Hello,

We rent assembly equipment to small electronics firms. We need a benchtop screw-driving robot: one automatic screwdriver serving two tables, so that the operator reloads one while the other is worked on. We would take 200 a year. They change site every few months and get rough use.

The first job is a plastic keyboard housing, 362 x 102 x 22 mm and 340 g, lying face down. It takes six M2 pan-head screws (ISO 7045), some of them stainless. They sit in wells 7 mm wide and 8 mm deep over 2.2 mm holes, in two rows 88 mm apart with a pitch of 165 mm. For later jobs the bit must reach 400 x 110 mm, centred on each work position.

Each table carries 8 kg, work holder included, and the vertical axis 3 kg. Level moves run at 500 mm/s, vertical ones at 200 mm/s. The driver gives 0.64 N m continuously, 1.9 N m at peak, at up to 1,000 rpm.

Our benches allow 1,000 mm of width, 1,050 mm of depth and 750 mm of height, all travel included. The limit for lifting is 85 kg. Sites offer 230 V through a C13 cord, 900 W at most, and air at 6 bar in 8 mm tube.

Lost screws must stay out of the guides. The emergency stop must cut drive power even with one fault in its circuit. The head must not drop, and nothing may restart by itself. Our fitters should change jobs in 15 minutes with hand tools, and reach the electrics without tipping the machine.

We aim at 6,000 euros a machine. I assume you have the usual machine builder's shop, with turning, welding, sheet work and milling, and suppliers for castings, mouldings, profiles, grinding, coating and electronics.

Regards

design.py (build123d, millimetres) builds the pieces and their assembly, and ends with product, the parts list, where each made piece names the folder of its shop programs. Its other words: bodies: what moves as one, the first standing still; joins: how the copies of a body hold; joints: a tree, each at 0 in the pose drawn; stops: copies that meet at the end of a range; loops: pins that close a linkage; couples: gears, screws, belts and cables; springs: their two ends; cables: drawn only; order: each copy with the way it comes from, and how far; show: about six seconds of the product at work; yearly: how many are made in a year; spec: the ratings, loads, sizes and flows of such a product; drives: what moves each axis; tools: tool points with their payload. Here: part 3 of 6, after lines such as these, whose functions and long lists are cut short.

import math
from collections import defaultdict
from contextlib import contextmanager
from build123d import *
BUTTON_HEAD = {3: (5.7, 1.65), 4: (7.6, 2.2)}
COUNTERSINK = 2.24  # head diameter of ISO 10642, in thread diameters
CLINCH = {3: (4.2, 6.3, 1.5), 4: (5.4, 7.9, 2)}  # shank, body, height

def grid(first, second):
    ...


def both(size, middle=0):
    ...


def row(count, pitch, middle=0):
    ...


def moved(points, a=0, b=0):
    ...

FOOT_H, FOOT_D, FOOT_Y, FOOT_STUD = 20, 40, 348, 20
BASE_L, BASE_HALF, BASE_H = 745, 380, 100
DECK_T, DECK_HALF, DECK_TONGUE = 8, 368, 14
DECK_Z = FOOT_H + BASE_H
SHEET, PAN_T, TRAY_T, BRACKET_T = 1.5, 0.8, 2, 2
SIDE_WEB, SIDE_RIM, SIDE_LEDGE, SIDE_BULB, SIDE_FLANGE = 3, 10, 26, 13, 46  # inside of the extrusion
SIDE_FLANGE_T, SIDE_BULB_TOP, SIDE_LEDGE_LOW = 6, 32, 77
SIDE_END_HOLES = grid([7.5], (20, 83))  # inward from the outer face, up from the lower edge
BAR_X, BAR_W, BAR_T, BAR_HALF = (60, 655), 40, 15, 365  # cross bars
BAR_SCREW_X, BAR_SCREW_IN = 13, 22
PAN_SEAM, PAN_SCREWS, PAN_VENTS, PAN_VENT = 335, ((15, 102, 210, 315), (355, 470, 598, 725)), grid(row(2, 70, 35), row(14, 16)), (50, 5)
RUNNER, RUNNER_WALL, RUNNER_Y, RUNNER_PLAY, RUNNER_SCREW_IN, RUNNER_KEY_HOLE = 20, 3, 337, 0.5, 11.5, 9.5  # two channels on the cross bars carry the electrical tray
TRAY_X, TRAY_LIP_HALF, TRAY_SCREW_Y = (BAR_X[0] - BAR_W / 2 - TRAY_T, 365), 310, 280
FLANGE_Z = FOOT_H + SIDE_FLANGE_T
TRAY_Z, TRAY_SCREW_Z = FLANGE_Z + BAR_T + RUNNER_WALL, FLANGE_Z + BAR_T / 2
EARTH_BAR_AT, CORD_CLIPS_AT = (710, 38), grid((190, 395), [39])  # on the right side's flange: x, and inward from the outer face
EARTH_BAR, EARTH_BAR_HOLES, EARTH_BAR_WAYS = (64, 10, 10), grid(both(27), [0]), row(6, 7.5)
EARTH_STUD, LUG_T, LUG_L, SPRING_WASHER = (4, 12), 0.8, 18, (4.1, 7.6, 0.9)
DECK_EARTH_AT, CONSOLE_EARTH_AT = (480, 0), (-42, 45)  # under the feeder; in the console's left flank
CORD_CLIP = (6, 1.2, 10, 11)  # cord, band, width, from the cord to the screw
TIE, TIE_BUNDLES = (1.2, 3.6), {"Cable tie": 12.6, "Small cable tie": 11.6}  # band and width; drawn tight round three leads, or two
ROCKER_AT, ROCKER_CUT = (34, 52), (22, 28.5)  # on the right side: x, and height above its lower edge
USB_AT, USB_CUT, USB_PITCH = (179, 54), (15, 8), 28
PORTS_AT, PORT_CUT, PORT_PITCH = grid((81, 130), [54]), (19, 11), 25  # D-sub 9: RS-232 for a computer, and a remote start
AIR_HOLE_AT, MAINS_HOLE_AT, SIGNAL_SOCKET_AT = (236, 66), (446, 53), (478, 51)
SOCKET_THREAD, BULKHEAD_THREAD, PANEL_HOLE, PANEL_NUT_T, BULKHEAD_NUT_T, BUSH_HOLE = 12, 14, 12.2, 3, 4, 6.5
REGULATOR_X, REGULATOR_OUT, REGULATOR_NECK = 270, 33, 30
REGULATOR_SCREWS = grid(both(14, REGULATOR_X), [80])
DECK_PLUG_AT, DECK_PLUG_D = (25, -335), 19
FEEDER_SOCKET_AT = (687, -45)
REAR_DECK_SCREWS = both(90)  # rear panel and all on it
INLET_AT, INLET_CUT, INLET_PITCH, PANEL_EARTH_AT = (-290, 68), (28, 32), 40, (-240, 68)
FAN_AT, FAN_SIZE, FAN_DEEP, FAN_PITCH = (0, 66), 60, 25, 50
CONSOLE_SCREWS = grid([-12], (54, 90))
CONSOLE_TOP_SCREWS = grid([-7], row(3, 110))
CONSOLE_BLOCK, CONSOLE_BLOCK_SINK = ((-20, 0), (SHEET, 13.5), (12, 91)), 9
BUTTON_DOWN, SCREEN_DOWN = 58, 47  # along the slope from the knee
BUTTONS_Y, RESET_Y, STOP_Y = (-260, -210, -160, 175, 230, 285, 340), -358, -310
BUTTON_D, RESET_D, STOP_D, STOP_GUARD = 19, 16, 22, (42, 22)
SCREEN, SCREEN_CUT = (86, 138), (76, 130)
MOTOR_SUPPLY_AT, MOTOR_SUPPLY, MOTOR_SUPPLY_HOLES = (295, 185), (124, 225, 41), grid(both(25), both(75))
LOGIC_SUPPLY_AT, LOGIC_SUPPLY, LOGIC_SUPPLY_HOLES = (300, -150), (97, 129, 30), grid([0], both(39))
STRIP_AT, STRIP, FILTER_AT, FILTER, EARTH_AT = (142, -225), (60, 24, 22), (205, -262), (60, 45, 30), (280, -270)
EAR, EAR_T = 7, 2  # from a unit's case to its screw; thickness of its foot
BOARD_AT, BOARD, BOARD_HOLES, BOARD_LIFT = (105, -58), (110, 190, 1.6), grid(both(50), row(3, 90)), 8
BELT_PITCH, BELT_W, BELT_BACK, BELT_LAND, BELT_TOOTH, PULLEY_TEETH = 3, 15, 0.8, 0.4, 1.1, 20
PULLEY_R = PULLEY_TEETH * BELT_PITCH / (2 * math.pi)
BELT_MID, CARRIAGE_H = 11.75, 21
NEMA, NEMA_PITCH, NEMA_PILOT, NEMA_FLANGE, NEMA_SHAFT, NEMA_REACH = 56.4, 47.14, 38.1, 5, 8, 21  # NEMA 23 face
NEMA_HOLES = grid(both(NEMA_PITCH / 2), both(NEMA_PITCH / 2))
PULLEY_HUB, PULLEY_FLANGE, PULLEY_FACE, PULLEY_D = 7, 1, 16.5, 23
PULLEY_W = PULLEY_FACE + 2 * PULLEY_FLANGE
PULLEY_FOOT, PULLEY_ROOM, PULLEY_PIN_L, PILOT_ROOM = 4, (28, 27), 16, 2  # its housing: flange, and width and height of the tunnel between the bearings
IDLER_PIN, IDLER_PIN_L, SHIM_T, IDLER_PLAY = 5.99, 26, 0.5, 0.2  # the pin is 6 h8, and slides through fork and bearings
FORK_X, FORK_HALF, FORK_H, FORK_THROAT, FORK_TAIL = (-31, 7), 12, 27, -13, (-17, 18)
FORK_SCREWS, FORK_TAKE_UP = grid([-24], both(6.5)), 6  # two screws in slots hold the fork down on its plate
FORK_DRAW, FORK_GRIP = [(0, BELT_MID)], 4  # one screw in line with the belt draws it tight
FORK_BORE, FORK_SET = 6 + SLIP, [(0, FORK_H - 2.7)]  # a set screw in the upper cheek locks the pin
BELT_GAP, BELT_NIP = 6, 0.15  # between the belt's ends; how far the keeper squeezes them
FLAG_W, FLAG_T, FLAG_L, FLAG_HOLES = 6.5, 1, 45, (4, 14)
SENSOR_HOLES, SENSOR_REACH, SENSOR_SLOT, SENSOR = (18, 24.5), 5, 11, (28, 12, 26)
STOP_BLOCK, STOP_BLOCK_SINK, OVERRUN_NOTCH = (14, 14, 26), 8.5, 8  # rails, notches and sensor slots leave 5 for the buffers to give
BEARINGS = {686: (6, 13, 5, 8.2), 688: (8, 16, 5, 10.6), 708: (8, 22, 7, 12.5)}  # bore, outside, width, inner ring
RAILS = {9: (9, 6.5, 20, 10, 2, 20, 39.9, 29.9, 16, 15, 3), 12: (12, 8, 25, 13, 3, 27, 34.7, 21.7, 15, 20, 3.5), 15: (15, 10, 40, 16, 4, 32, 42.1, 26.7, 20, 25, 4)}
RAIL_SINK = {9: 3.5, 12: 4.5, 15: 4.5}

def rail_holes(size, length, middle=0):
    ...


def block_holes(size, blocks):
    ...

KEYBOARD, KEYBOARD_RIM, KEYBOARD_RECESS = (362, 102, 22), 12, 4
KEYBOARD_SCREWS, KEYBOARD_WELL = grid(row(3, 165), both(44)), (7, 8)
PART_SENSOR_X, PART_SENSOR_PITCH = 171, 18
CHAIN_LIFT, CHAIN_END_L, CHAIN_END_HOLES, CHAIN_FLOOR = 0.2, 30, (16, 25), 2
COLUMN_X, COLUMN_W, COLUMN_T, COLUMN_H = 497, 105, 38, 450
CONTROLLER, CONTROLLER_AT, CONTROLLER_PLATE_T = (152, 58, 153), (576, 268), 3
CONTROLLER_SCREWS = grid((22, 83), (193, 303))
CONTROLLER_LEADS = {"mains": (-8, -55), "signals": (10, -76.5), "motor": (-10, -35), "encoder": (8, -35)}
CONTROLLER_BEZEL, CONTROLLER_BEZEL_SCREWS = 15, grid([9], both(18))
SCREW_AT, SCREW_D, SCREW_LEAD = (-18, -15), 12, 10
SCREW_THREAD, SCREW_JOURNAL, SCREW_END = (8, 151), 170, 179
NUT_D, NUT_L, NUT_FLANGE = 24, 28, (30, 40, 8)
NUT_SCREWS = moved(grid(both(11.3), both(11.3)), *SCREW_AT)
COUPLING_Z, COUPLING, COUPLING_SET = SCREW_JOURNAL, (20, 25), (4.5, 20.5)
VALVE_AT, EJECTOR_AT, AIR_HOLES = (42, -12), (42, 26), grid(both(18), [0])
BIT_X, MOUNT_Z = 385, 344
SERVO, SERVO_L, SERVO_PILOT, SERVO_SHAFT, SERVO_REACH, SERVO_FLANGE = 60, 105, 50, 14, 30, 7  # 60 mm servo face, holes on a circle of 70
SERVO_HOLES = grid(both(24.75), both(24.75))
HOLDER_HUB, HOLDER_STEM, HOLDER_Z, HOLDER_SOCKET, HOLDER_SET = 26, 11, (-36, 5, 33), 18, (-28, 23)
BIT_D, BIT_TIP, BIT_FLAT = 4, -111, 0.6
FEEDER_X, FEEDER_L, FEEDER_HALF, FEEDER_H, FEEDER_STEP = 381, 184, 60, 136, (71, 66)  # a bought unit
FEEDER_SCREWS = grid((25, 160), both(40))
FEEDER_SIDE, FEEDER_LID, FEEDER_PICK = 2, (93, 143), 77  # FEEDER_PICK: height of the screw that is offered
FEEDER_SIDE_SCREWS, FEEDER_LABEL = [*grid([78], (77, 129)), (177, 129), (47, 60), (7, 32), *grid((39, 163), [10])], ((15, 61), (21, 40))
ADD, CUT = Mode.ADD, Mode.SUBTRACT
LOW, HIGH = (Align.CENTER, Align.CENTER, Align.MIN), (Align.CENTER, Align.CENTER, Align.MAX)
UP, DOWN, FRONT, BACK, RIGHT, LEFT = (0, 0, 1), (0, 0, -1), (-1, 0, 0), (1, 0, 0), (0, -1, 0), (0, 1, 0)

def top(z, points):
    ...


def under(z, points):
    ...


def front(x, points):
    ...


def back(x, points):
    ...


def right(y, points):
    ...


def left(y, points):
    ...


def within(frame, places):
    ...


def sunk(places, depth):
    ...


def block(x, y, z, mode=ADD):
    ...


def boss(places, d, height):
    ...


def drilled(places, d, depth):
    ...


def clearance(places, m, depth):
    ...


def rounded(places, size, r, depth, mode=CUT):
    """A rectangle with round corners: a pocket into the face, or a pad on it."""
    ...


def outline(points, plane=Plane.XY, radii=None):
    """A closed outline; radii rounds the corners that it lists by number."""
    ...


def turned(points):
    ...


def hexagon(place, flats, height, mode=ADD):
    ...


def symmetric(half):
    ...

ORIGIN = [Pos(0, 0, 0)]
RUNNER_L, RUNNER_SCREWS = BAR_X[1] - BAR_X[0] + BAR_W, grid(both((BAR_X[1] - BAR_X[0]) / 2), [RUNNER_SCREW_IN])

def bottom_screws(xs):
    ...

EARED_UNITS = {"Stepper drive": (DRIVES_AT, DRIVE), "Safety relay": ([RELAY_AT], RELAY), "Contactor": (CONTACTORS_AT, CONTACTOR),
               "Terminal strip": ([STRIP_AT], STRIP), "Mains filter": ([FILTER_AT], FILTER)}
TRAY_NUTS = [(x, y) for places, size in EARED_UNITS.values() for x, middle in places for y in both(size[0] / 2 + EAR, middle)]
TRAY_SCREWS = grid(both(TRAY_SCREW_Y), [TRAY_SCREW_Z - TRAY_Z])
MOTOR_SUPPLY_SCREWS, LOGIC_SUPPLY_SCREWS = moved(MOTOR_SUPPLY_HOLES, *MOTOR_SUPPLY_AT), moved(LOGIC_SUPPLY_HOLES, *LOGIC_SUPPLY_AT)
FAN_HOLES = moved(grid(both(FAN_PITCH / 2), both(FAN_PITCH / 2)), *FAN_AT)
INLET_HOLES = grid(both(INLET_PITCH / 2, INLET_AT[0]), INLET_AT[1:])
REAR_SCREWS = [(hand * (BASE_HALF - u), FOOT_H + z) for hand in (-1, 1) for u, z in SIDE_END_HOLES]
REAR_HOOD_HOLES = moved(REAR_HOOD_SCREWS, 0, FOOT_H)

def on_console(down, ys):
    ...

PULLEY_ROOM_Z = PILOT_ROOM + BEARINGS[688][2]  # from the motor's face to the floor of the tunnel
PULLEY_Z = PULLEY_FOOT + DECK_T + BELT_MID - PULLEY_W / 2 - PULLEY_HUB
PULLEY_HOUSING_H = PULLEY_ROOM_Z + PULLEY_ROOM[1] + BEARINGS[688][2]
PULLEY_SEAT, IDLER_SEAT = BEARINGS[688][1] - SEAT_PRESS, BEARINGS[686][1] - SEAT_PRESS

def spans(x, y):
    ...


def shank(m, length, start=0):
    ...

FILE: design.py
def make_button_screw(m, length):
    d, height = BUTTON_HEAD[m]
    with BuildPart() as screw:
        with BuildSketch(Plane.XZ):
            with BuildLine():
                Polyline((0.24 * d, height), (0, height), *reversed(shank(m, length)), (d / 2, 0), (d / 2, 0.15 * height))
                RadiusArc((d / 2, 0.15 * height), (0.24 * d, height), -0.6 * d)
            make_face()
        revolve(axis=Axis.Z)
        hexagon(Pos(0, 0, height), 0.63 * m, -0.6 * height, CUT)
    return screw.part


def make_flat_screw(m, length):
    with BuildPart() as screw:
        turned([(0, 0), (COUNTERSINK * m / 2, 0), *shank(m, length, (1 - COUNTERSINK) * m / 2)])
        hexagon(ORIGIN[0], 0.63 * m, -0.44 * m, CUT)
    return screw.part


def make_set_screw(m, length):
    with BuildPart() as screw:
        turned([(0, 0), *shank(m, length)])
        hexagon(ORIGIN[0], m / 2, -0.4 * length, CUT)
    return screw.part


def make_dowel(d, length):
    r, c = d / 2, d / 10
    with BuildPart() as pin:
        turned([(0, 0), (r - c, 0), (r, c), (r, length - c), (r - c, length), (0, length)])
    return pin.part


def make_nut(m, flats, height):
    with BuildPart() as nut:
        hexagon(ORIGIN[0], flats, height)
        drilled(top(height, [(0, 0)]), m, height)
    return nut.part


def make_ring(bore, outside, height):
    with BuildPart() as ring:
        Cylinder(outside / 2, height, align=LOW)
        drilled(top(height, [(0, 0)]), bore, height)
    return ring.part


def make_clinch_nut(m):
    neck, body, height = CLINCH[m]
    with BuildPart() as nut:
        turned([(m / 2, -0.9), (neck / 2, -0.9), (neck / 2, 0), (body / 2, 0), (body / 2, height), (m / 2, height)])
    return nut.part


def make_stud(m, length):
    with BuildPart() as stud:
        turned([(0, 0), (m / 2, 0), (m / 2, length - 0.12 * m), (0.38 * m, length), (0, length)])
    return stud.part


def make_inner_ring(number):
    bore, _, width, shoulder = BEARINGS[number]
    return make_ring(bore, shoulder, width)


def make_outer_ring(number):
    _, outside, width, shoulder = BEARINGS[number]
    return make_ring(shoulder + 0.4, outside, width)


def make_foot():
    r = FOOT_D / 2
    with BuildPart() as foot:
        turned([(0, -FOOT_H), (r - 2, -FOOT_H), (r, 2 - FOOT_H), (r, 0), (4, 0), (4, FOOT_STUD), (0, FOOT_STUD)])
    return foot.part


def make_buffer(d, height, m, stud):
    with BuildPart() as buffer:
        turned([(0, height), (d / 2, height), (d / 2, 0), *shank(m, stud)])
    return buffer.part


def make_cord_clip():
    """Its screw stands at the origin, and the cord runs along x."""
    d, t, width, reach = CORD_CLIP
    loop = back(-width / 2, [(-reach, d / 2 + t)])
    with BuildPart() as clip:
        boss(loop, d + 2 * t, width)
        block(both(width / 2), (-reach, 0), (0, 2 * t))
        boss(ORIGIN, width, 2 * t)
        drilled(sunk(loop, -width), d, width)
        drilled(top(2 * t, [(0, 0)]), 4.4, 2 * t)
    return clip.part


def make_cable_tie(d):
    """Drawn round a bundle that runs along x."""
    t, width = TIE
    with BuildPart() as tie:
        boss(back(-width / 2, [(0, 0)]), d + 2 * t, width)
        block(both(width / 2 + 0.6), both(2.5), (d / 2, d / 2 + 4.5))
        drilled(back(width, [(0, 0)]), d, 2 * width)
    return tie.part


# ================================================================ guides and drives
def rail_section(size, play=0):
    r, height = size / 2 + play, RAILS[size][1]
    half = [(r, -play), (r, 0.45 * height), (r - 1, 0.58 * height), (r - 1, 0.68 * height), (r, 0.8 * height), (r, height + play)]
    return outline(symmetric(half), Plane.YZ)


def make_rail(size, length):
    height = RAILS[size][1]
    with BuildPart() as rail:
        extrude(rail_section(size), amount=length / 2, both=True)
        holes = top(height, grid(rail_holes(size, length), [0]))
        drilled(holes, 3.5, height)
        drilled(holes, 6, RAIL_SINK[size])
    return rail.part


def make_guide_block(size):
    height, gap, width, length, steel = RAILS[size][3:8]
    with BuildPart() as guide:
        block(both(steel / 2), both(width / 2), (gap, height))
        block(both(length / 2), both(width / 2 - 0.4), (gap, height - 0.5))
        extrude(rail_section(size, 0.1), amount=length, both=True, mode=CUT)
        drilled(top(height, block_holes(size, [(0, 0)])), 3, RAILS[size][10])
    return guide.part


def motor_body(side, flange, length, holes, flute):
    """Square, below z = 0, with the corners cut away behind the flange for the screws."""
    rounded(top(-length, [(0, 0)]), (side, side), 4, length, ADD)
    rounded(top(-flange, [(x + math.copysign(flute, x), y + math.copysign(flute, y)) for x, y in holes]), (4 * flute, 4 * flute), flute, length)


def make_stepper(length, leads):
    with BuildPart() as motor:
        motor_body(NEMA, NEMA_FLANGE, length, NEMA_HOLES, 4.8)
        boss(ORIGIN, NEMA_PILOT, 1.6)
        boss(front(-NEMA / 2, [(0, -z) for z in leads]), 10, 2)
        drilled(top(0, NEMA_HOLES), 5.1, NEMA_FLANGE)
        drilled(top(1.6, [(0, 0)]), NEMA_SHAFT + 0.06, 52)
    return motor.part


def make_stepper_shaft():
    with BuildPart() as shaft:
        boss(top(-50, [(0, 0)]), NEMA_SHAFT, 50 + NEMA_REACH)
        block((NEMA_SHAFT / 2 - 0.5, NEMA_SHAFT), both(NEMA_SHAFT), (PULLEY_ROOM_Z, NEMA_REACH), CUT)
    return shaft.part


def toothed_wheel(low, width):
    with BuildSketch(Plane.XY.offset(low)) as wheel:
        Circle(PULLEY_R - BELT_LAND)
        with PolarLocations(PULLEY_R - BELT_LAND, PULLEY_TEETH):
            RectangleRounded(2 * BELT_TOOTH + 0.3, 1.95, 0.6, mode=CUT)
    extrude(wheel.sketch, amount=width)


PULLEY_SET = back(8.5, [(0, PULLEY_HUB / 2)]) + left(8.5, [(0, PULLEY_HUB / 2)])  # one screw on the shaft's flat, one across it


def flanged_wheel(low):
    boss(top(low, [(0, 0)]) + top(low + PULLEY_FLANGE + PULLEY_FACE, [(0, 0)]), PULLEY_D, PULLEY_FLANGE)
    toothed_wheel(low + PULLEY_FLANGE, PULLEY_FACE)


def make_pulley():
    with BuildPart() as pulley:
        boss(ORIGIN, 17, PULLEY_HUB)
        flanged_wheel(PULLEY_HUB)
        drilled(under(0, [(0, 0)]), NEMA_SHAFT, PULLEY_HUB + PULLEY_W)
        drilled(PULLEY_SET, 4, 6)
    return pulley.part


def make_idler():
    _, outside, width, _ = BEARINGS[686]
    with BuildPart() as idler:
        flanged_wheel(0)
        drilled(under(0, [(0, 0)]) + top(PULLEY_W, [(0, 0)]), IDLER_SEAT, width)
        drilled(under(0, [(0, 0)]), outside - 1.5, PULLEY_W)
    return idler.part


def make_belt(span, clamp):
    """Open: it runs round the idler at the origin and the pulley at x = span, and its ends face each other at x = clamp."""
    land, count = PULLEY_R - BELT_LAND, round(span / BELT_PITCH)
    tooth = [(-0.9, 0), (-0.5, BELT_TOOTH), (0.5, BELT_TOOTH), (0.9, 0)]
    run = [(k * BELT_PITCH + along, land - deep) for k in range(1, count) for along, deep in tooth]
    inside = []
    for side, centre in ((1, span), (-1, 0)):
        inside += [(x if side > 0 else span - x, side * y) for x, y in run]
        for k in range(PULLEY_TEETH // 2 + 1):
            for along, deep in tooth:
                angle = math.pi / 2 - (k * BELT_PITCH + along) / PULLEY_R
                inside.append((centre + side * (land + 0.02 - deep) * math.cos(angle), side * (land + 0.02 - deep) * math.sin(angle)))
    with BuildPart() as belt:
        with BuildSketch(Plane.XY.offset(-BELT_W / 2)):
            with Locations((span / 2, 0)):
                SlotCenterToCenter(span, 2 * (PULLEY_R + BELT_BACK))
            Polygon(*reversed(inside), align=None, mode=CUT)
            with Locations((clamp, PULLEY_R)):
                Rectangle(BELT_GAP, PULLEY_R, mode=CUT)
        extrude(amount=BELT_W)
    return belt.part


def make_home_sensor():
    """The flag enters its slot along +x."""
    length, width, height = SENSOR
    with BuildPart() as sensor:
        block((0, 14), both(width / 2), (0, height))
        block((14, length), both(width / 2), (0, 3))
        block((0, SENSOR_SLOT), both(width / 2), both(2.5, CARRIAGE_H - FLAG_T / 2), CUT)
        clearance(top(3, grid(SENSOR_HOLES, [0])), 3, 3)
    return sensor.part


def make_ball_screw():
    (low, high), foot = SCREW_THREAD, (BEARINGS[686][0] + 0.005) / 2  # k5
    with BuildPart() as screw:
        turned([(0, 2), (foot, 2), (foot, low), (SCREW_D / 2, low), (SCREW_D / 2, high), (4, high), (4, SCREW_JOURNAL), (3, SCREW_JOURNAL), (3, SCREW_END), (0, SCREW_END)])
        block((-3, -2.5), both(3), (COUPLING_Z, SCREW_END), CUT)
    return screw.part


def make_ball_nut():
    flats, d, t = NUT_FLANGE
    with BuildPart() as nut:
        boss(ORIGIN, d, t)
        for side in (-1, 1):
            block((side * flats / 2, side * d), both(d), (0, t), CUT)
        boss(under(0, [(0, 0)]), NUT_D, NUT_L - t)
        drilled(top(t, [(0, 0)]), SCREW_D, NUT_L)
        clearance(top(t, moved(NUT_SCREWS, -SCREW_AT[0], -SCREW_AT[1])), 4, t)
    return nut.part


def make_coupling():
    (d, length), step = COUPLING, SCREW_END - COUPLING_Z + 0.5
    with BuildPart() as coupling:
        turned([(3, 0), (d / 2, 0), (d / 2, 9), (d / 2 - 2, 9), (d / 2 - 2, length - 9), (d / 2, length - 9), (d / 2, length), (NEMA_SHAFT / 2, length),
                (NEMA_SHAFT / 2, step), (3, step)])
        drilled(front(-d / 2, grid([0], COUPLING_SET)), 4, d / 2)
    return coupling.part


SERVO_PLUGS = (-46, -92)  # power and encoder, from the flange
SERVO_CAP_SCREWS = grid(both(23.5), both(14.5))


def make_servo():
    with BuildPart() as servo:
        motor_body(SERVO, SERVO_FLANGE, SERVO_L, SERVO_HOLES, 5)
        chamfer(servo.faces().sort_by(Axis.Z)[0].edges(), 1.5)
        boss(ORIGIN, SERVO_PILOT, 3)
        rounded(back(SERVO / 2, grid([0], SERVO_PLUGS)), (20, 20), 3, 14, ADD)
        rounded(right(-SERVO / 2, [(0, -38)]) + left(SERVO / 2, [(0, -38)]), (32, 48), 2, 0.4)
        with BuildSketch(Plane.XY.offset(30 - SERVO_L)):
            Rectangle(SERVO + 1, SERVO + 1)
            Rectangle(SERVO - 1, SERVO - 1, mode=CUT)
        extrude(amount=0.8, mode=CUT)
        cap = under(-SERVO_L, SERVO_CAP_SCREWS)
        drilled(cap, 6.5, 2)
        boss(sunk(cap, 2), 5.5, 1.8)
        for at in cap:
            hexagon(at, 2.5, -1.8, CUT)
        drilled(top(0, SERVO_HOLES), 5.5, SERVO_FLANGE)
        drilled(top(3, [(0, 0)]), SERVO_SHAFT + 0.06, 63.5)
    return servo.part


def make_servo_shaft():
    with BuildPart() as shaft:
        boss(top(-60, [(0, 0)]), SERVO_SHAFT, 60 + SERVO_REACH)
        block(both(SERVO_SHAFT), (SERVO_SHAFT / 2 - 1, SERVO_SHAFT), (8, SERVO_REACH), CUT)
    return shaft.part


def make_bit():
    r, end = BIT_D / 2, HOLDER_Z[0] + HOLDER_SOCKET
    with BuildPart() as bit:
        turned([(0, BIT_TIP), (0.3, BIT_TIP), (1, BIT_TIP + 1.5), (1, BIT_TIP + 27), (r, BIT_TIP + 30), (r, end), (0, end)])
        block(both(r), (r - BIT_FLAT, r), both(3, HOLDER_SET[0]), CUT)
        for x, y in grid(both(0.8), both(0.8)):
            block(both(0.55, x), both(0.55, y), (BIT_TIP, BIT_TIP + 3), CUT)
    return bit.part


# ================================================================ drag chains; x runs along the chain, z toward the inside of its bend
def chain_cheeks(chain, pin, root, pinned):
    """A pair of side plates from x = root to a joint: inner ones with pins, or outer ones with eyes."""
    _, height, width, wall = chain[:4]
    r, half = height / 2, width / 2
    start = half - wall if pinned else half - wall / 2 + 0.1
    for side, outer in ((-1, right), (1, left)):
        boss(outer(side * start, [(pin, 0)]), height, wall / 2 - 0.1)
        block((pin, root), (side * start, side * (start + wall / 2 - 0.1)), both(r))
        if pinned:
            boss(outer(side * start, [(pin, 0)]), height / 4, wall)
        else:
            drilled(outer(side * half, [(pin, 0)]), height / 4 + 0.2, wall / 2)


def make_chain_link(chain):
    pitch, height, width, wall = chain[:4]
    r, inside, bar = height / 2, width / 2 - wall, max(0.22 * pitch, 0.32 * height)
    with BuildPart() as link:
        block((r + 0.2, pitch - r - 0.2), both(width / 2), both(r))
        block((bar, pitch - bar), both(inside - 0.2), both(r))
        block((0, pitch), both(inside), both(r - CHAIN_FLOOR), CUT)
        chain_cheeks(chain, 0, r + 0.2, True)
        chain_cheeks(chain, pitch, pitch - r - 0.2, False)
    return link.part


def make_chain_end(chain, pinned):
    """The pinned end reaches along +x, the other along -x."""
    _, height, width, wall = chain[:4]
    r, way = height / 2, 1 if pinned else -1
    with BuildPart() as end:
        block((way * (r + 0.2), way * CHAIN_END_L), both(width / 2), (-r - CHAIN_LIFT, r))
        block(both(CHAIN_END_L), both(width / 2 - wall), (CHAIN_FLOOR - r - CHAIN_LIFT, r), CUT)
        chain_cheeks(chain, 0, way * (r + 0.2), pinned)
        clearance(under(-r - CHAIN_LIFT, [(way * x, 0) for x in CHAIN_END_HOLES]), 3, CHAIN_FLOOR)
    return end.part


# ================================================================ panel parts; z = 0 is the panel's outer face
def make_push_button(d):
    r = d / 2
    with BuildPart() as button:
        turned([(0, 3), (r - 2.8, 3), (r - 2.3, 2.5), (r - 2.3, 1.5), (r - 2, 1.5), (r - 2, 2), (r + 0.7, 2), (r + 1.5, 1), (r + 1.5, 0), (r, 0), (r, -16), (r - 1.5, -16),
                (r - 1.5, -30), (0, -30)])
        rounded(under(-30, grid(both(4.75), [0])), (0.6, 2.8), 0.1, 7, ADD)
    return button.part


def make_stop_body():
    r = STOP_D / 2
    with BuildPart() as body:
        turned([(0, 13), (r + 3, 13), (r + 3, 2), (r, 2), (r, -13), (r - 2, -13), (r - 2, -20), (0, -20)])
    return body.part


def make_stop_head():
    with BuildPart() as head:
        turned([(0, 13), (8, 13), (8, 18), (14, 18), (14, 28), (0, 28)])
        fillet(head.edges().filter_by(GeomType.CIRCLE).sort_by(Axis.Z)[-1], 5)
    return head.part


def make_stop_contacts():
    with BuildPart() as contacts:
        block(both(12), both(19), (-47, -14))
        drilled(top(-14, [(0, 0)]), STOP_D - 4, 6)
    return contacts.part


def make_stop_guard():
    d, height = STOP_GUARD
    with BuildPart() as guard:
        turned([(STOP_D / 2 + 0.15, 0), (d / 2, 0), (d / 2, height), (d / 2 - 3, height), (d / 2 - 3, 2), (STOP_D / 2 + 0.15, 2)])
        rounded(back(d / 2, [(0, height)]), (22, 22), 8, d)
    return guard.part


def make_screen_case():
    with BuildPart() as case:
        rounded(ORIGIN, SCREEN, 3, 4, ADD)
        chamfer(case.faces().sort_by(Axis.Z)[-1].edges(), 1)
        rounded(under(0, [(0, 0)]), (SCREEN_CUT[0] - 1, SCREEN_CUT[1] - 1), 1, 28, ADD)
        rounded(top(4, [(0, 0)]), (58, 100), 1, 2)
        for side in (-1, 1):
            block(both(6), (side * (SCREEN_CUT[1] / 2 - 2), side * SCREEN_CUT[1] / 2), (-18, -12), CUT)
            block(both(6), (side * (SCREEN_CUT[1] / 2 - 4), side * (SCREEN_CUT[1] / 2 - 2)), (-18.5, -11.5), CUT)
    return case.part


def make_screen_glass():
    with BuildPart() as glass:
        rounded(top(2, [(0, 0)]), (58, 100), 1, 1, ADD)
    return glass.part


def make_screen_clamp():
    """It hooks into the side of the case and presses on the back of the panel."""
    with BuildPart() as clamp:
        block(both(8), (0, 7), (-20, -10))
        block(both(6), (-1.5, 0), (-18, -12))
        block(both(6), (-3.5, -1.5), (-18.4, -11.6))
        boss(under(-SHEET, [(0, 4.5)]), 4, 24)
    return clamp.part


def make_rocker_housing():
    with BuildPart() as housing:
        rounded(ORIGIN, (25, 31), 1, 2.2, ADD)
        rounded(under(0, [(0, 0)]), (ROCKER_CUT[0] - 0.3, ROCKER_CUT[1] - 0.3), 2, 17, ADD)
        end = ROCKER_CUT[1] / 2
        extrude(outline(symmetric([(end - 0.2, -SIDE_WEB), (end + 0.5, -SIDE_WEB), (end - 0.2, -11)]), Plane.YZ), amount=5, both=True)
        rounded(top(2.2, [(0, 0)]), (18, 24), 1, 4)
        rounded(under(-17, grid(both(5.5), (0, 10))), (6.3, 0.8), 0.1, 9, ADD)
    return housing.part


def make_rocker():
    with BuildPart() as rocker:
        extrude(outline([(-11.5, -1.8), (11.5, -1.8), (11.5, 2.4), (0, 2.6), (-11, 5.8)], Plane.YZ), amount=8.5, both=True)
    return rocker.part

def make_usb_socket():
    """z = 0 lies against the back of the wall."""
    with BuildPart() as socket:
        rounded(under(0, [(0, 0)]), (USB_PITCH + 9, 11), 5.5, 6, ADD)
        rounded(under(0, [(0, 0)]), (19, 11), 2, 26, ADD)
        rounded(ORIGIN, (USB_CUT[0] - 0.5, USB_CUT[1] - 0.5), 2, SIDE_WEB, ADD)
        rounded(top(SIDE_WEB, [(0, 0)]), (12.5, 5.1), 0.5, 9)
        block(both(5.5), (0.3, 2.1), (-6, SIDE_WEB - 0.5))
        drilled(top(0, grid(both(USB_PITCH / 2), [0])), 3, 6)
    return socket.part


def make_d_socket():
    """z = 0 lies against the back of the wall."""
    with BuildPart() as socket:
        rounded(under(0, [(0, 0)]), (PORT_PITCH + 6, 12.5), 1, 5, ADD)
        rounded(under(0, [(0, 0)]), PORT_CUT, 2, 14, ADD)
        extrude(outline(symmetric([(7.2, -4.1), (8.6, 4.1)]), radii=dict.fromkeys(range(4), 2)), amount=6, dir=UP)
        drilled(top(6, grid(row(5, 2.77), [1.4]) + grid(row(4, 2.77), [-1.4])), 1.1, 4)
        drilled(top(0, grid(both(PORT_PITCH / 2), [0])), 3, 5)
    return socket.part


def make_jack_screw():
    with BuildPart() as screw:
        hexagon(ORIGIN[0], 5, 3)
        turned([(0, 0), *shank(3, 7)])
        drilled(top(3, [(0, 0)]), 2.3, 2.5)
    return screw.part


def make_round_socket():
    r = SOCKET_THREAD / 2
    with BuildPart() as socket:
        turned([(0, 7), (r, 7), (r, 2), (r + 1.5, 2), (r + 1.5, 0), (r, 0), (r, -12), (0, -12)])
    return socket.part


PLUG_L, ANGLED_PLUG = 34, (20, 22)  # of the angled plug: height and reach of its outlet


def make_round_plug():
    r = SOCKET_THREAD / 2
    with BuildPart() as plug:
        turned([(0, 7), (r, 7), (r, 2.5), (r + 1.5, 2.5), (r + 1.5, 11), (r - 0.5, 11), (r - 0.5, 24), (r - 2, PLUG_L - 4), (r - 2, PLUG_L), (0, PLUG_L)])
    return plug.part


def make_angled_plug():
    """Its lead leaves along -x."""
    r, (height, reach) = SOCKET_THREAD / 2, ANGLED_PLUG
    with BuildPart() as plug:
        turned([(0, 7), (r, 7), (r, 2.5), (r + 1.5, 2.5), (r + 1.5, 11), (r + 0.5, 11), (r + 0.5, height + r), (r - 0.5, height + r + 1), (0, height + r + 1)])
        boss(front(0, [(0, height)]), 10, reach)
    return plug.part


def make_grommet():
    r = PANEL_HOLE / 2
    with BuildPart() as grommet:
        turned([(4, 2), (7, 2), (8, 1), (8, 0), (r, 0), (r, -SIDE_WEB), (r + 0.7, -SIDE_WEB), (r - 0.5, -SIDE_WEB - 2), (4, -SIDE_WEB - 2)])
    return grommet.part


def make_cable_bush():
    r = BUSH_HOLE / 2
    with BuildPart() as bush:
        turned([(2.2, 0.8), (r + 0.7, 0.8), (r + 0.7, 0), (r, 0), (r, -DECK_T), (r + 0.35, -DECK_T), (r - 0.4, -DECK_T - 1.5), (2.2, -DECK_T - 1.5)])
    return bush.part


def make_hole_plug():
    r = DECK_PLUG_D / 2
    with BuildPart() as plug:
        turned([(0, 1.6), (r, 1.6), (r + 1.5, 0.8), (r + 1.5, 0), (r, 0), (r, -DECK_T), (r + 0.4, -DECK_T), (r - 0.4, -DECK_T - 2), (r - 1.2, -DECK_T - 2), (r - 1.2, 0), (0, 0)])
        with Locations((0, 0, -0.5)), PolarLocations(0, 4, angular_range=180):
            Box(3 * r, 2, 2 * DECK_T, align=HIGH, mode=CUT)
    return plug.part


AIR_REACH = 24


def make_air_elbow():
    """Through a wall; its mouth looks along -x."""
    with BuildPart() as elbow:
        boss(top(-8, [(0, 0)]), BULKHEAD_THREAD, 8)
        hexagon(ORIGIN[0], BULKHEAD_THREAD + 3, 4)
        boss(ORIGIN, 18, AIR_REACH + 9)
        boss(front(0, [(0, AIR_REACH)]), 17, 16)
        drilled(under(-8, [(0, 0)]), 6.4, AIR_REACH + 11.7)
        drilled(front(-16, [(0, AIR_REACH)]), 6, 16)
    return elbow.part


def make_inlet():
    with BuildPart() as inlet:
        rounded(ORIGIN, (36, 31), 2, 3, ADD)
        rounded(ORIGIN, (12, 50), 6, 3, ADD)
        rounded(under(0, [(0, 0)]), (INLET_CUT[1] - 0.5, INLET_CUT[0] - 1), 2, 24, ADD)
        rounded(top(3, [(-5, 0)]), (16.5, 24.5), 3, 18)
        rounded(top(-15, [(-3, -7), (-3, 7), (-7, 0)]), (4, 2), 0.5, 14, ADD)
        rounded(top(3, [(10, 0)]), (7, 23), 1, 0.5)
        clearance(top(3, grid([0], both(INLET_PITCH / 2))), 3, 3)
    return inlet.part


def make_fan():
    with BuildPart() as fan:
        rounded(ORIGIN, (FAN_SIZE, FAN_SIZE), 4, FAN_DEEP, ADD)
        drilled(top(FAN_DEEP, [(0, 0)]), FAN_SIZE - 3, FAN_DEEP)
        boss(ORIGIN, 31, 24)
        with PolarLocations(21.5, 3):
            Box(15, 3, 3, align=LOW)
        with Locations((0, 0, 14)), PolarLocations(20.5, 7):
            Box(12, 14, 1, rotation=(45, 0, 0))
        drilled(top(FAN_DEEP, grid(both(FAN_PITCH / 2), both(FAN_PITCH / 2))), 4.3, FAN_DEEP)
    return fan.part


# ================================================================ electrics; terminals look toward -y
def make_power_supply(size, holes, m):
    width, length, height = size
    with BuildPart() as supply:
        Box(*size, align=LOW)
        block(both(width / 2), (-length / 2, 17 - length / 2), (8, height), CUT)
        block(both(36), (2 - length / 2, 17 - length / 2), (8, 20))
        rounded(top(height, grid(row(7, 12), [12])), (4, length / 2), 2, 1)
        drilled(under(0, holes), m, m + 1)
    return supply.part


def make_eared_unit(size):
    """A case on a base with two screw holes, and a row of terminals along its side."""
    length, width, height = size
    with BuildPart() as unit:
        rounded(ORIGIN, (length + 2 * EAR + 10, width - 8), 3, EAR_T, ADD)
        rounded(ORIGIN, (length, width), 2, height, ADD)
        block(both(length / 2 - 4), (-width / 2, 6 - width / 2), (height - 6, height), CUT)
        clearance(top(EAR_T, grid(both(length / 2 + EAR), [0])), 4, EAR_T)
    return unit.part


def make_earth_bar():
    """Each wire has a way of its own, and a captive screw over it."""
    length, width, height = EARTH_BAR
    with BuildPart() as bar:
        Box(*EARTH_BAR, align=LOW)
        clearance(top(height, EARTH_BAR_HOLES), 4, height)
        drilled(left(width / 2, grid(EARTH_BAR_WAYS, [height / 2])), 4, width)
        boss(top(height, grid(EARTH_BAR_WAYS, [0])), 6, 3)
    return bar.part


def make_ring_terminal():
    with BuildPart() as terminal:
        boss(ORIGIN, 8, LUG_T)
        block((0, 10), both(2), (0, LUG_T))
        boss(back(8, [(0, 2.5)]), 5, LUG_L - 8)
        drilled(top(LUG_T, [(0, 0)]), 4.3, LUG_T)
    return terminal.part


PART_SENSOR_T = 6


def make_part_sensor():
    with BuildPart() as sensor:
        rounded(ORIGIN, (13, PART_SENSOR_PITCH + 8), 2, PART_SENSOR_T, ADD)
        clearance(top(PART_SENSOR_T, grid([0], both(PART_SENSOR_PITCH / 2))), 3, PART_SENSOR_T)
    return sensor.part


CONTROLLER_TAPS = [(COLUMN_X + x - CONTROLLER_AT[0], FOOT_H + z - CONTROLLER_AT[1]) for x, z in CONTROLLER_SCREWS]
CONTROLLER_SCREEN = ([(0, 25)], (52, 42))


def make_controller():
    length, width, height = CONTROLLER
    with BuildPart() as case:
        Box(*CONTROLLER)
        fillet(case.edges().filter_by(Axis.X), 2)
        chamfer(case.faces().sort_by(Axis.X)[0].edges(), 1.5)
        rounded(front(-length / 2, CONTROLLER_SCREEN[0]), CONTROLLER_SCREEN[1], 1, 1)
        boss(front(-length / 2, [(6, -17)]), 10, 3)
        rounded(front(-length / 2, grid(both(11, 6), (-39, -60))), (15, 15), 2, 1, ADD)
        with BuildSketch(Plane.YZ.offset(CONTROLLER_BEZEL - length / 2)):
            Rectangle(width + 1, height + 1)
            RectangleRounded(width - 1.2, height - 1.2, 1.4, mode=CUT)
        extrude(amount=0.8, mode=CUT)
        bezel = top(height / 2, moved(CONTROLLER_BEZEL_SCREWS, -length / 2))
        boss(bezel, 5.5, 1.5)
        for at in bezel:
            hexagon(at * Pos(0, 0, 1.5), 2, -1.2, CUT)
        rear = [CONTROLLER_LEADS[name] for name in ("mains", "motor", "encoder")]
        boss(back(length / 2, rear) + under(-height / 2, [(length / 2 - 10, CONTROLLER_LEADS["signals"][0])]), 14, 12)
        drilled(left(width / 2, CONTROLLER_TAPS), 3, 6)
    return case.part


def make_controller_glass():
    with BuildPart() as glass:
        rounded(front(1 - CONTROLLER[0] / 2, CONTROLLER_SCREEN[0]), CONTROLLER_SCREEN[1], 1, 1, ADD)
    return glass.part


# ================================================================ air; the regulator's z = 0 is the underside of its bracket
REGULATOR_PORT, REGULATOR_GAUGE = -16, (40, 43)  # height of the ports; the gauge's diameter and reach


def make_regulator():
    d, reach = REGULATOR_GAUGE
    with BuildPart() as body:
        rounded(under(0, [(0, 0)]), (40, 40), 6, 32, ADD)
        turned([(0, -36), (17, -36), (17, -44), (19.5, -44), (19.5, -32), (REGULATOR_NECK / 2, -32), (REGULATOR_NECK / 2, 11), (14, 11), (13, 40), (11, 42), (0, 42)])
        boss(right(0, [(0, REGULATOR_PORT)]), 12, 26)
        boss(right(-25, [(0, REGULATOR_PORT)]), d, reach - 25)
        drilled(right(-reach, [(0, REGULATOR_PORT)]), d - 7, 2)
        drilled(right(1 - reach, [(0, REGULATOR_PORT)]), d - 6, 1)
        drilled(front(-20, [(0, REGULATOR_PORT)]) + back(20, [(0, REGULATOR_PORT)]), 13.2, 9)  # G1/4
        drilled(front(-20, [(0, REGULATOR_PORT)]), 7, 40)
    return body.part


def make_gauge_dial():
    d, reach = REGULATOR_GAUGE
    with BuildPart() as dial:
        boss(right(2 - reach, [(0, REGULATOR_PORT)]), d - 6, 1)
        for k in range(11):
            with Locations(right(1 - reach, [(0, REGULATOR_PORT)])[0] * Rot(0, 0, 27 * k - 45) * Pos(d / 2 - 6, 0, 0)):
                Box(3.5, 0.6, 0.4, mode=CUT)
        rounded([right(1 - reach, [(0, REGULATOR_PORT)])[0] * Rot(0, 0, 70) * Pos(4, 0, 0)], (16, 1.2), 0.5, 0.5, ADD)
    return dial.part


def make_regulator_ring():
    with BuildPart() as ring:
        boss(ORIGIN, 40, 7)
        drilled(top(7, [(20.5 * math.cos(k * math.pi / 6), 20.5 * math.sin(k * math.pi / 6)) for k in range(12)]), 3, 7)
        drilled(top(7, [(0, 0)]), REGULATOR_NECK, 7)
    return ring.part


def make_regulator_bowl():
    with BuildPart() as bowl:
        turned([(0, -110), (4, -110), (4, -102), (6.5, -102), (6.5, -90), (13, -88), (17, -80), (17, -36), (15, -36), (15, -79), (12, -85), (0, -86)])
    return bowl.part


def make_push_in(thread, length, flats, reach, tube):
    with BuildPart() as fitting:
        boss(under(0, [(0, 0)]), thread, length)
        hexagon(ORIGIN[0], flats, 4)
        boss(ORIGIN, flats - 0.5, reach - 2.5)
        boss(ORIGIN, tube + 3, reach)
        drilled(top(reach, [(0, 0)]), tube, reach - 2)
        drilled(top(reach, [(0, 0)]), thread / 2, reach + length)
    return fitting.part


def make_push_in_elbow():
    """G1/4; its mouth looks along +y."""
    with BuildPart() as elbow:
        boss(under(0, [(0, 0)]), 13.2, 8)
        hexagon(ORIGIN[0], 17, 5)
        boss(ORIGIN, 14, 21)
        boss(left(0, [(0, 14)]), 13, 16)
        drilled(under(-8, [(0, 0)]), 7, 26)
        drilled(left(16, [(0, 14)]), 6, 16)
    return elbow.part


AIR_UNIT, AIR_EXHAUST = (28, 22, 34), 12


def make_air_unit():
    """Valve and ejector have the same foot; the tubes plug into the top, and the exhaust into the front."""
    length, width, height = AIR_UNIT
    with BuildPart() as unit:
        rounded(ORIGIN, (2 * AIR_HOLES[1][0] + 8, width - 8), 2, 3, ADD)
        rounded(ORIGIN, (length, width), 2, height, ADD)
        boss(top(height, grid(both(7), [0])), 11, 5)
        drilled(top(height + 5, grid(both(7), [0])), 6, 20)
        drilled(front(-10, [(0, height - 13)]), 4, 20)
        drilled(front(-length / 2, [(0, AIR_EXHAUST)]), 6, 10)
        clearance(top(3, AIR_HOLES), 3, 3)
    return unit.part


# ================================================================ feeder and work
def feeder_outline():
    x, z = FEEDER_STEP
    return outline([(0, 0), (FEEDER_L, 0), (FEEDER_L, FEEDER_H), (x, FEEDER_H), (x, z), (0, z)], Plane.XZ, {2: 5, 3: 5})


def feeder_lid():
    return spans(FEEDER_LID, both(FEEDER_HALF - 5))


def make_feeder_body():
    x, z = FEEDER_STEP
    with BuildPart() as body:
        extrude(feeder_outline(), amount=FEEDER_HALF - FEEDER_SIDE, both=True)
        rounded(top(FEEDER_H, feeder_lid()[0]), feeder_lid()[1], 2, 3)
        rounded(front(x, [(-32, FEEDER_H - 25)]), (34, 42), 2, 12)
        rounded(front(0, [(-8, z - 13)]), (22, 24), 2, 14)
        rounded(top(z, [(x - 26, -34)]), (44, 36), 4, 16)
        rounded(top(FEEDER_H, [(FEEDER_L - 17, -37)]), (13, 16), 1, 3, ADD)
        boss(back(FEEDER_L, [(-45, 8)]), 10, 10)
        rounded(back(FEEDER_L, [(-45, 100)]), (20, 14), 1, 8, ADD)
        drilled(under(0, FEEDER_SCREWS), 4, 7)
    return body.part


def make_feeder_side():
    with BuildPart() as side:
        extrude(feeder_outline(), amount=FEEDER_SIDE / 2, both=True)
        for face, y in ((right, -FEEDER_SIDE / 2), (left, FEEDER_SIDE / 2)):
            heads, (middle, size) = face(y, FEEDER_SIDE_SCREWS), spans(*FEEDER_LABEL)
            rounded(face(y, middle), size, 1.5, 0.3)
            drilled(heads, 6, 0.6)
            boss(sunk(heads, 0.6), 5, 0.6)
            for at in heads:
                hexagon(at, 2, -0.5, CUT)
    return side.part


def make_feeder_lid():
    with BuildPart() as lid:
        rounded(top(FEEDER_H - 3, feeder_lid()[0]), feeder_lid()[1], 2, 3, ADD)
        drilled(top(FEEDER_H, [(FEEDER_LID[1] - 19, -38)]), 11, 2)
    return lid.part


def make_feeder_escapement():
    """The slotted rail ends under the bit; a brush and its post stand beside it."""
    x, z = FEEDER_STEP
    pick = BIT_X - FEEDER_X
    with BuildPart() as rail:
        block((1, x), both(4), (z, FEEDER_PICK))
        block((1, 22), (-14, 22), (z, FEEDER_PICK - 3))
        block((pick, x), both(1.1), (z + 3, FEEDER_PICK), CUT)
        drilled(top(FEEDER_PICK, [(pick, 0)]), 2.2, 8)
        block((x - 34, x - 8), (-12, -4), (z, FEEDER_PICK + 4))
        boss(top(z, [(x - 36, -10), (x - 22, 6)]), 6, 16)
    return rail.part


def make_feeder_eye():
    with BuildPart() as eye:
        rounded(ORIGIN, (10, 12), 1, 8, ADD)
    return eye.part


def make_keyboard():
    """Face down, with the screw wells up."""
    length, width, height = KEYBOARD
    with BuildPart() as case:
        rounded(ORIGIN, (length, width), 3, height, ADD)
        fillet(case.faces().sort_by(Axis.Z)[-1].edges(), 1.5)
        rounded(top(height, [(0, 0)]), (length - 2 * KEYBOARD_RIM, width - 2 * KEYBOARD_RIM), 3, KEYBOARD_RECESS)
        block(both(length / 2 - KEYBOARD_RIM), both(2), (height - KEYBOARD_RECESS, height - 1))
        drilled(top(height, KEYBOARD_SCREWS), *KEYBOARD_WELL)
        drilled(top(height, KEYBOARD_SCREWS), 2.2, height)
        rounded(under(0, [(0, 0)]), (length - 5, width - 5), 2, height - 10)
    return case.part


# ================================================================ where each copy stands, and in which order it goes in
PLACES, BODIES, STEPS = defaultdict(list), defaultdict(list, frame=[]), [[]]
JOINS, JOINTS, STOPS, LOOPS, COUPLES, DRIVES, TOOLS, SPRINGS, CABLES = ([] for _ in range(9))
HERE = Pos(0, 0, 0)


def tidy(vector):
    return [round(v, 4) + 0 for v in vector]


def point(at, local=(0, 0, 0)):
    return tidy((at * Pos(*local)).position)


def heading(at, way):
    return tidy((at * Pos(*way)).position - at.position)


def copy(name, at, body="frame"):
    PLACES[name].append(at)
    BODIES[body].append(f"{name}-{len(PLACES[name])}")
    return BODIES[body][-1]


def put(copies, way, travel):
    STEPS[-1].append({"put": copies, "from": list(way), "travel": travel})
    return copies


def fit(name, places, way=UP, travel=60, body="frame"):
    """Copies of one piece; way is where they come from, in the piece's own frame."""
    copies, steps = [copy(name, at, body) for at in places], defaultdict(list)
    for one, at in zip(copies, places):
        steps[tuple(heading(at, way))].append(one)
    for direction, together in steps.items():
        put(together, direction, travel)
    return copies


def place(name, at, way=UP, travel=60, body="frame"):
    return fit(name, [at], way, travel, body)[0]


def unit(parts, at, way=UP, travel=60):
    """The parts of one bought unit, each with its body."""
    return put([copy(name, at, body) for name, body in parts.items()], heading(at, way), travel)


def thread_in(name, at, how, body="frame"):
    STEPS[-1].append({"put": [copy(name, at, body)], "in_place": how})
    return BODIES[body][-1]


@contextmanager
def group(name, way, travel):
    STEPS.append([])
    yield
    steps = STEPS.pop()
    STEPS[0].append({"group": name, "steps": steps})
    put([f"@{name}"], way, travel)


def screws(kind, m, length, frame, places, body="frame"):
    # Medium thread-locker secures the screws of moving bodies, motors, stops and fan, the buffers, the float rod and the ball screw's lock nut; it is listed as no join
    return fit(f"{kind} screw M{m}x{length}", within(frame, places), UP, length + 12, body)


def join(copies, other, how):
    JOINS.extend([one, other, how] for one in copies)


def joint(name, kind, on, moves, at, axis, **more):
    JOINTS.append({"name": name, "type": kind, "on": on, "moves": moves, "at": list(at), "axis": list(axis), **more})


def bearing(number, at, inner_body, outer_body, way=UP):
    return unit({f"Bearing {number} inner ring": inner_body, f"Bearing {number} outer ring": outer_body}, at, way, 45)


def guide(size, name, rail_at, length, blocks, on, body, screw_length):
    """The rail is screwed down first; its blocks are then run on from one end."""
    place(f"{name} rail", rail_at, body=on)
    screws("Cap", 3, screw_length, rail_at, top(RAILS[size][1] - RAIL_SINK[size], grid(rail_holes(size, length), [0])), on)
    fit(f"{name} guide block", [rail_at * Pos(x, 0, 0) for x in blocks], FRONT, length, body)


def home_sensor(at, body="frame"):
    place("Home sensor", at, body=body)
    screws("Button", 3, 8, at, top(3, grid(SENSOR_HOLES, [0])), body)


# ---------------------------------------------------------------- base
TRAY_TOP = TRAY_Z + TRAY_T
RIGHT_SIDE, LEFT_SIDE = Pos(0, -BASE_HALF, FOOT_H), Pos(0, BASE_HALF, FOOT_H)
DECK, TRAY = Pos(0, 0, DECK_Z), Pos(0, 0, TRAY_Z)
SIGNAL_SOCKET, FEEDER_SOCKET = RIGHT_SIDE * right(0, [SIGNAL_SOCKET_AT])[0], DECK * Pos(*FEEDER_SOCKET_AT, 0)
FRAME_EARTH, *CLIPS = within(RIGHT_SIDE, top(SIDE_FLANGE_T, [EARTH_BAR_AT, *CORD_CLIPS_AT]))
TRAY_EARTH, DECK_EARTH = TRAY * Pos(*EARTH_AT, TRAY_T), DECK * under(-DECK_T, [DECK_EARTH_AT])[0]
CONSOLE_EARTH = right(BASE_HALF - SHEET, [CONSOLE_EARTH_AT])[0] * Rot(0, 0, 90)
TRAY_PULL = TRAY_X[1] + DECK_TONGUE + 10  # the tray then lies on the bench with its leads on


def round_socket(at, wall):
    place("Round socket", at)
    place("Panel nut M12", at * Pos(0, 0, -wall - PANEL_NUT_T), DOWN, 14)
    place("Round plug", at)


def earth_lug(at, body="frame"):
    """On bare metal, under a spring washer."""
    place("Earth terminal", at, travel=15, body=body)
    place("Spring washer M4", at * Pos(0, 0, LUG_T), travel=15, body=body)
    return at * Pos(0, 0, LUG_T + SPRING_WASHER[2])


def earth_stud(at, sheet, t, body="frame"):
    join([place("Earth stud", at * Pos(0, 0, -t), DOWN, 20, body)], sheet, "press")
    place("Nut M4", earth_lug(at, body), travel=15, body=body)


def earth_screw(at):
    screws("Button", 4, 8, earth_lug(at), ORIGIN)


def cord_clips(places, length):
    fit("Cord clip", places, travel=20)
    screws("Button", 4, length, HERE, sunk(places, -2 * CORD_CLIP[1]))


def fit_tray():
    tray = place("Electrical tray", TRAY)
    join(fit("Clinch nut M4", within(TRAY, under(0, TRAY_NUTS))), tray, "press")
    join(fit("Standoff M3x8", within(TRAY, top(0, moved(BOARD_HOLES, *BOARD_AT))), DOWN), tray, "press")
    earth_stud(TRAY_EARTH, tray, TRAY_T)
    for name, at in (("Motor supply", MOTOR_SUPPLY_AT), ("Logic supply", LOGIC_SUPPLY_AT)):
        place(name, Pos(*at, TRAY_TOP), travel=70)
    for name, (points, _) in EARED_UNITS.items():
        fit(name, [at * Rot(0, 0, -90) for at in top(TRAY_TOP, points)], travel=70)
    screws("Button", 4, 6, TRAY, under(0, MOTOR_SUPPLY_SCREWS))
    screws("Button", 3, 5, TRAY, under(0, LOGIC_SUPPLY_SCREWS))
    screws("Button", 4, 6, TRAY, top(TRAY_T + EAR_T, TRAY_NUTS))
    board = TRAY * Pos(*BOARD_AT, BOARD_LIFT)
    place("Motion board", board)
    screws("Button", 3, 6, board, top(BOARD[2], BOARD_HOLES))


def fit_frame():
    side = place("Right side", RIGHT_SIDE)
    rocker, usb = within(RIGHT_SIDE, right(0, [ROCKER_AT, USB_AT]))
    join(unit({"Mains switch": "frame", "Mains switch rocker": "frame"}, rocker)[:1], side, "snap")
    place("USB socket", usb * Pos(0, 0, -SIDE_WEB), DOWN)
    screws("Button", 3, 8, usb, top(0, grid(both(USB_PITCH / 2), [0])))
    join(fit("Grommet", within(RIGHT_SIDE, right(0, [AIR_HOLE_AT, MAINS_HOLE_AT]))), side, "snap")
    round_socket(SIGNAL_SOCKET, SIDE_WEB)
    for port in within(RIGHT_SIDE, right(0, PORTS_AT)):
        place("D-sub socket", port * Pos(0, 0, -SIDE_WEB), DOWN)
        fit("Jack screw", within(port, top(0, grid(both(PORT_PITCH / 2), [0]))), travel=20)
    place("Earth bar", FRAME_EARTH, travel=20)
    fit("Spring washer M4", within(FRAME_EARTH, top(EARTH_BAR[2], EARTH_BAR_HOLES)), travel=15)
    screws("Button", 4, 16, FRAME_EARTH, top(EARTH_BAR[2] + SPRING_WASHER[2], EARTH_BAR_HOLES))
    cord_clips(CLIPS, 8)
    fit("Cross bar", top(FLANGE_Z, grid(BAR_X, [0])), LEFT)
    place("Left side", LEFT_SIDE, LEFT)
    screws("Countersunk", 6, 20, HERE, under(FOOT_H, grid([x for m in BAR_X for x in both(BAR_SCREW_X, m)], both(BASE_HALF - BAR_SCREW_IN))))
    fit("Foot", top(FOOT_H, grid(BAR_X, both(FOOT_Y))), DOWN, 30)
    for name, xs in zip(("Front pan", "Rear pan"), PAN_SCREWS):
        place(name, Pos(0, 0, FOOT_H - PAN_T), DOWN, 40)
        screws("Button", 4, 6, HERE, under(FOOT_H - PAN_T, bottom_screws(xs)))
    for turn in (0, 180):
        runner = Pos(sum(BAR_X) / 2, 0, FLANGE_Z + BAR_T) * Rot(0, 0, turn) * Pos(0, -RUNNER_Y, 0)
        place("Tray runner", runner)
        screws("Countersunk", 4, 16, runner, top(RUNNER_WALL, RUNNER_SCREWS))


def fit_console():
    middle = BASE_HALF - SIDE_END_HOLES[0][0]
    for at in top(FOOT_H, grid([0], both(middle))):
        place("Console block", at, FRONT)
        screws("Cap", 4, 20, at, front(CONSOLE_BLOCK[0][0] + CONSOLE_BLOCK_SINK, [(0, z) for _, z in SIDE_END_HOLES]))
    with group("console", FRONT, 120):
        skirt, face = place("Console skirt", HERE), place("Console face", HERE)
        join([face], skirt, "weld")  # stitch-welded from inside, the corners ground flush
        earth_stud(CONSOLE_EARTH, skirt, SHEET)
        for d, ys in ((BUTTON_D, BUTTONS_Y), (RESET_D, [RESET_Y])):
            fit(f"Push button {d}", on_console(BUTTON_DOWN, ys))
            fit(f"Panel nut M{d}", sunk(on_console(BUTTON_DOWN, ys), SHEET + PANEL_NUT_T), DOWN, 40)
        stop, screen = on_console(BUTTON_DOWN, [STOP_Y])[0], on_console(SCREEN_DOWN, [0])[0]
        place("Stop guard", stop)
        unit({"Stop body": "frame", "Stop head": "frame"}, stop)
        place("Stop nut", stop * Pos(0, 0, -SHEET - 6), DOWN, 25)
        place("Stop contacts", stop, DOWN, 15)
        case, glass = unit({"Touch panel": "frame", "Touch panel glass": "frame"}, screen)
        join([glass], case, "glue")  # bonded by the panel's maker
        join(fit("Touch panel clamp", [screen * Rot(0, 0, a) * Pos(0, (SCREEN_CUT[1] - 1) / 2, 0) for a in (0, 180)], LEFT, 30), case, "snap")  # hooked in, and drawn tight by its own screw
    screws("Button", 4, 8, HERE, right(-BASE_HALF, CONSOLE_SCREWS) + left(BASE_HALF, CONSOLE_SCREWS))
    screws("Button", 3, 6, HERE, top(DECK_Z, CONSOLE_TOP_SCREWS))


REAR = Pos(BASE_L, 0, 0)
PANEL_EARTH = REAR * front(0, [PANEL_EARTH_AT])[0]


def close_base():
    with group("rear panel", BACK, 60):
        panel = place("Rear panel", REAR)
        join(fit("Clinch nut M3", within(REAR, front(0, INLET_HOLES))), panel, "press")
        place("Mains inlet", REAR * back(SHEET, [INLET_AT])[0])
        screws("Button", 3, 8, REAR, back(SHEET + 3, INLET_HOLES))
        earth_stud(PANEL_EARTH, panel, SHEET)
        place("Fan", REAR * front(0, [FAN_AT])[0])
        screws("Button", 4, 30, REAR, back(SHEET, FAN_HOLES))
        fit("Nut M4", within(REAR, front(-FAN_DEEP, FAN_HOLES)))
    screws("Button", 4, 10, REAR, back(SHEET, REAR_SCREWS))
    screws("Button", 3, 8, REAR, back(SHEET, grid(REAR_DECK_SCREWS, [DECK_Z - DECK_T / 2])))
    with group("electrics", FRONT, TRAY_PULL):
        fit_tray()
    screws("Button", 4, 10, TRAY, front(TRAY_X[0], TRAY_SCREWS))


def fit_rear_hood():
    """It slides on from behind, and four screws hold it to the base."""
    with group("rear hood", BACK, 260):
        hood = place("Rear hood", HERE)
        join([place("Rear hood side", Pos(0, sign * (BASE_HALF + SHEET / 2), 0), (0, sign, 0)) for sign in SIDES.values()], hood, "weld")
    screws("Button", 4, 8, HERE, right(-BASE_HALF - SHEET, REAR_HOOD_HOLES) + left(BASE_HALF + SHEET, REAR_HOOD_HOLES))


REGULATOR = RIGHT_SIDE * Pos(REGULATOR_X, -REGULATOR_OUT, BASE_H - 2)
REGULATOR_OUTLET = REGULATOR * front(-20, [(0, REGULATOR_PORT)])[0] * Rot(0, 0, 30)


def fit_regulator():
    place("Regulator bracket", RIGHT_SIDE * Pos(REGULATOR_X, 0, 0), RIGHT)
    screws("Button", 4, 10, RIGHT_SIDE, right(-BRACKET_T, REGULATOR_SCREWS))
    with group("regulator", DOWN, 50):
        unit({"Regulator": "frame", "Regulator dial": "frame"}, REGULATOR)
        place("Regulator bowl", REGULATOR, DOWN)
        place("Outlet elbow", REGULATOR_OUTLET)
        place("Inlet fitting", REGULATOR * back(20, [(0, REGULATOR_PORT)])[0])
    place("Regulator ring", REGULATOR * Pos(0, 0, 2))


# ---------------------------------------------------------------- belt axes
BELT_PULL, BELT_SPEED = 105, 500  # 1 N m running torque at the pulley, in N; mm/s


def belt_motor(axis, pulley_x):
    return axis * Pos(pulley_x, 0, -DECK_T - PULLEY_FOOT)


def fit_belt_ends(name, axis, idler_x, pulley_x, turn=0):
    rotor, wheel = f"{name} rotor", f"{name} idler"
    motor, fork = belt_motor(axis, pulley_x), axis * Pos(idler_x, 0, 0)
    hub = motor * Pos(0, 0, PULLEY_Z)
    with group(f"{name} motor", heading(axis, DOWN), 150):
        housing = place("Pulley housing", motor)
        pulley = place("Pulley", hub, BACK, 40, rotor)
        journal = place("Pulley pin", motor * Pos(0, 0, PULLEY_HOUSING_H - PULLEY_PIN_L), body=rotor)
        seated = [bearing(688, motor * Pos(0, 0, z), rotor, "frame", way) for z, way in ((PULLEY_ROOM_Z + PULLEY_ROOM[1], UP), (PILOT_ROOM, DOWN))]
        by = put([copy("Axis motor", motor * Rot(0, 0, turn)), copy("Axis motor shaft", motor, rotor)], heading(axis, DOWN), 40)
        screws("Set", 4, 4, hub, sunk(PULLEY_SET[:1], 1) + sunk(PULLEY_SET[1:], 0.5), rotor)
    screws("Cap", 4, 16, motor, under(-NEMA_FLANGE, NEMA_HOLES))
    join([journal], pulley, "press")
    join([outer for _, outer in seated], housing, "press")
    # The pin slides through fork, bearings and spacer: no pressing force passes through the balls
    low, width = BELT_MID - PULLEY_W / 2, BEARINGS[686][2]
    with group(f"{name} fork", heading(axis, UP), 60):
        place("Idler fork", fork)
        with group(wheel, heading(axis, BACK), 30):
            idler = place("Idler", fork * Pos(0, 0, low), body=wheel)
            rings = [bearing(686, fork * Pos(0, 0, low), "frame", wheel, DOWN)]
            place("Idler spacer", fork * Pos(0, 0, low + width))
            rings.append(bearing(686, fork * Pos(0, 0, low + PULLEY_W - width), "frame", wheel))
            place("Idler shim", fork * Pos(0, 0, low - SHIM_T), DOWN)
            place("Idler shim", fork * Pos(0, 0, low + PULLEY_W))
        place("Idler pin", fork * Pos(0, 0, (FORK_H - IDLER_PIN_L) / 2))
        screws("Set", 3, 4, fork, left(IDLER_PIN / 2 + 4, FORK_SET))
    join([outer for _, outer in rings], idler, "press")
    joint(rotor, "hinge", "frame", rotor, point(motor), heading(axis, UP))
    joint(wheel, "hinge", "frame", wheel, point(fork, (0, 0, BELT_MID)), heading(axis, UP))
    DRIVES.append({"joint": name, "by": by, "rated": BELT_PULL, "peak": 2 * BELT_PULL, "speed": BELT_SPEED})
    return pulley, idler


def tension(anchor, t, fork):
    screws("Cap", 4, 20, anchor, front(t / 2 - FORK_GRIP, FORK_DRAW))
    screws("Cap", 4, 25, fork, top(FORK_TAIL[1], FORK_SCREWS))


def stop_blocks(axis, seat, points):
    stops = fit("Stop block", within(axis, top(seat, points)), travel=40)
    screws("Cap", 5, 25, axis, top(seat + STOP_BLOCK[2] - STOP_BLOCK_SINK, points))
    return stops


def end_buffers(at, length, points, body):
    return fit("Buffer", within(at, front(-length / 2, points) + back(length / 2, points)), travel=20, body=body)


def fit_flag(at, body, flag_x):
    place("Home flag", at * Pos(flag_x, 0, CARRIAGE_H), DOWN, body=body)
    screws("Button", 3, 6, at, under(CARRIAGE_H - FLAG_T, moved(grid(FLAG_HOLES, [0]), flag_x)), body)
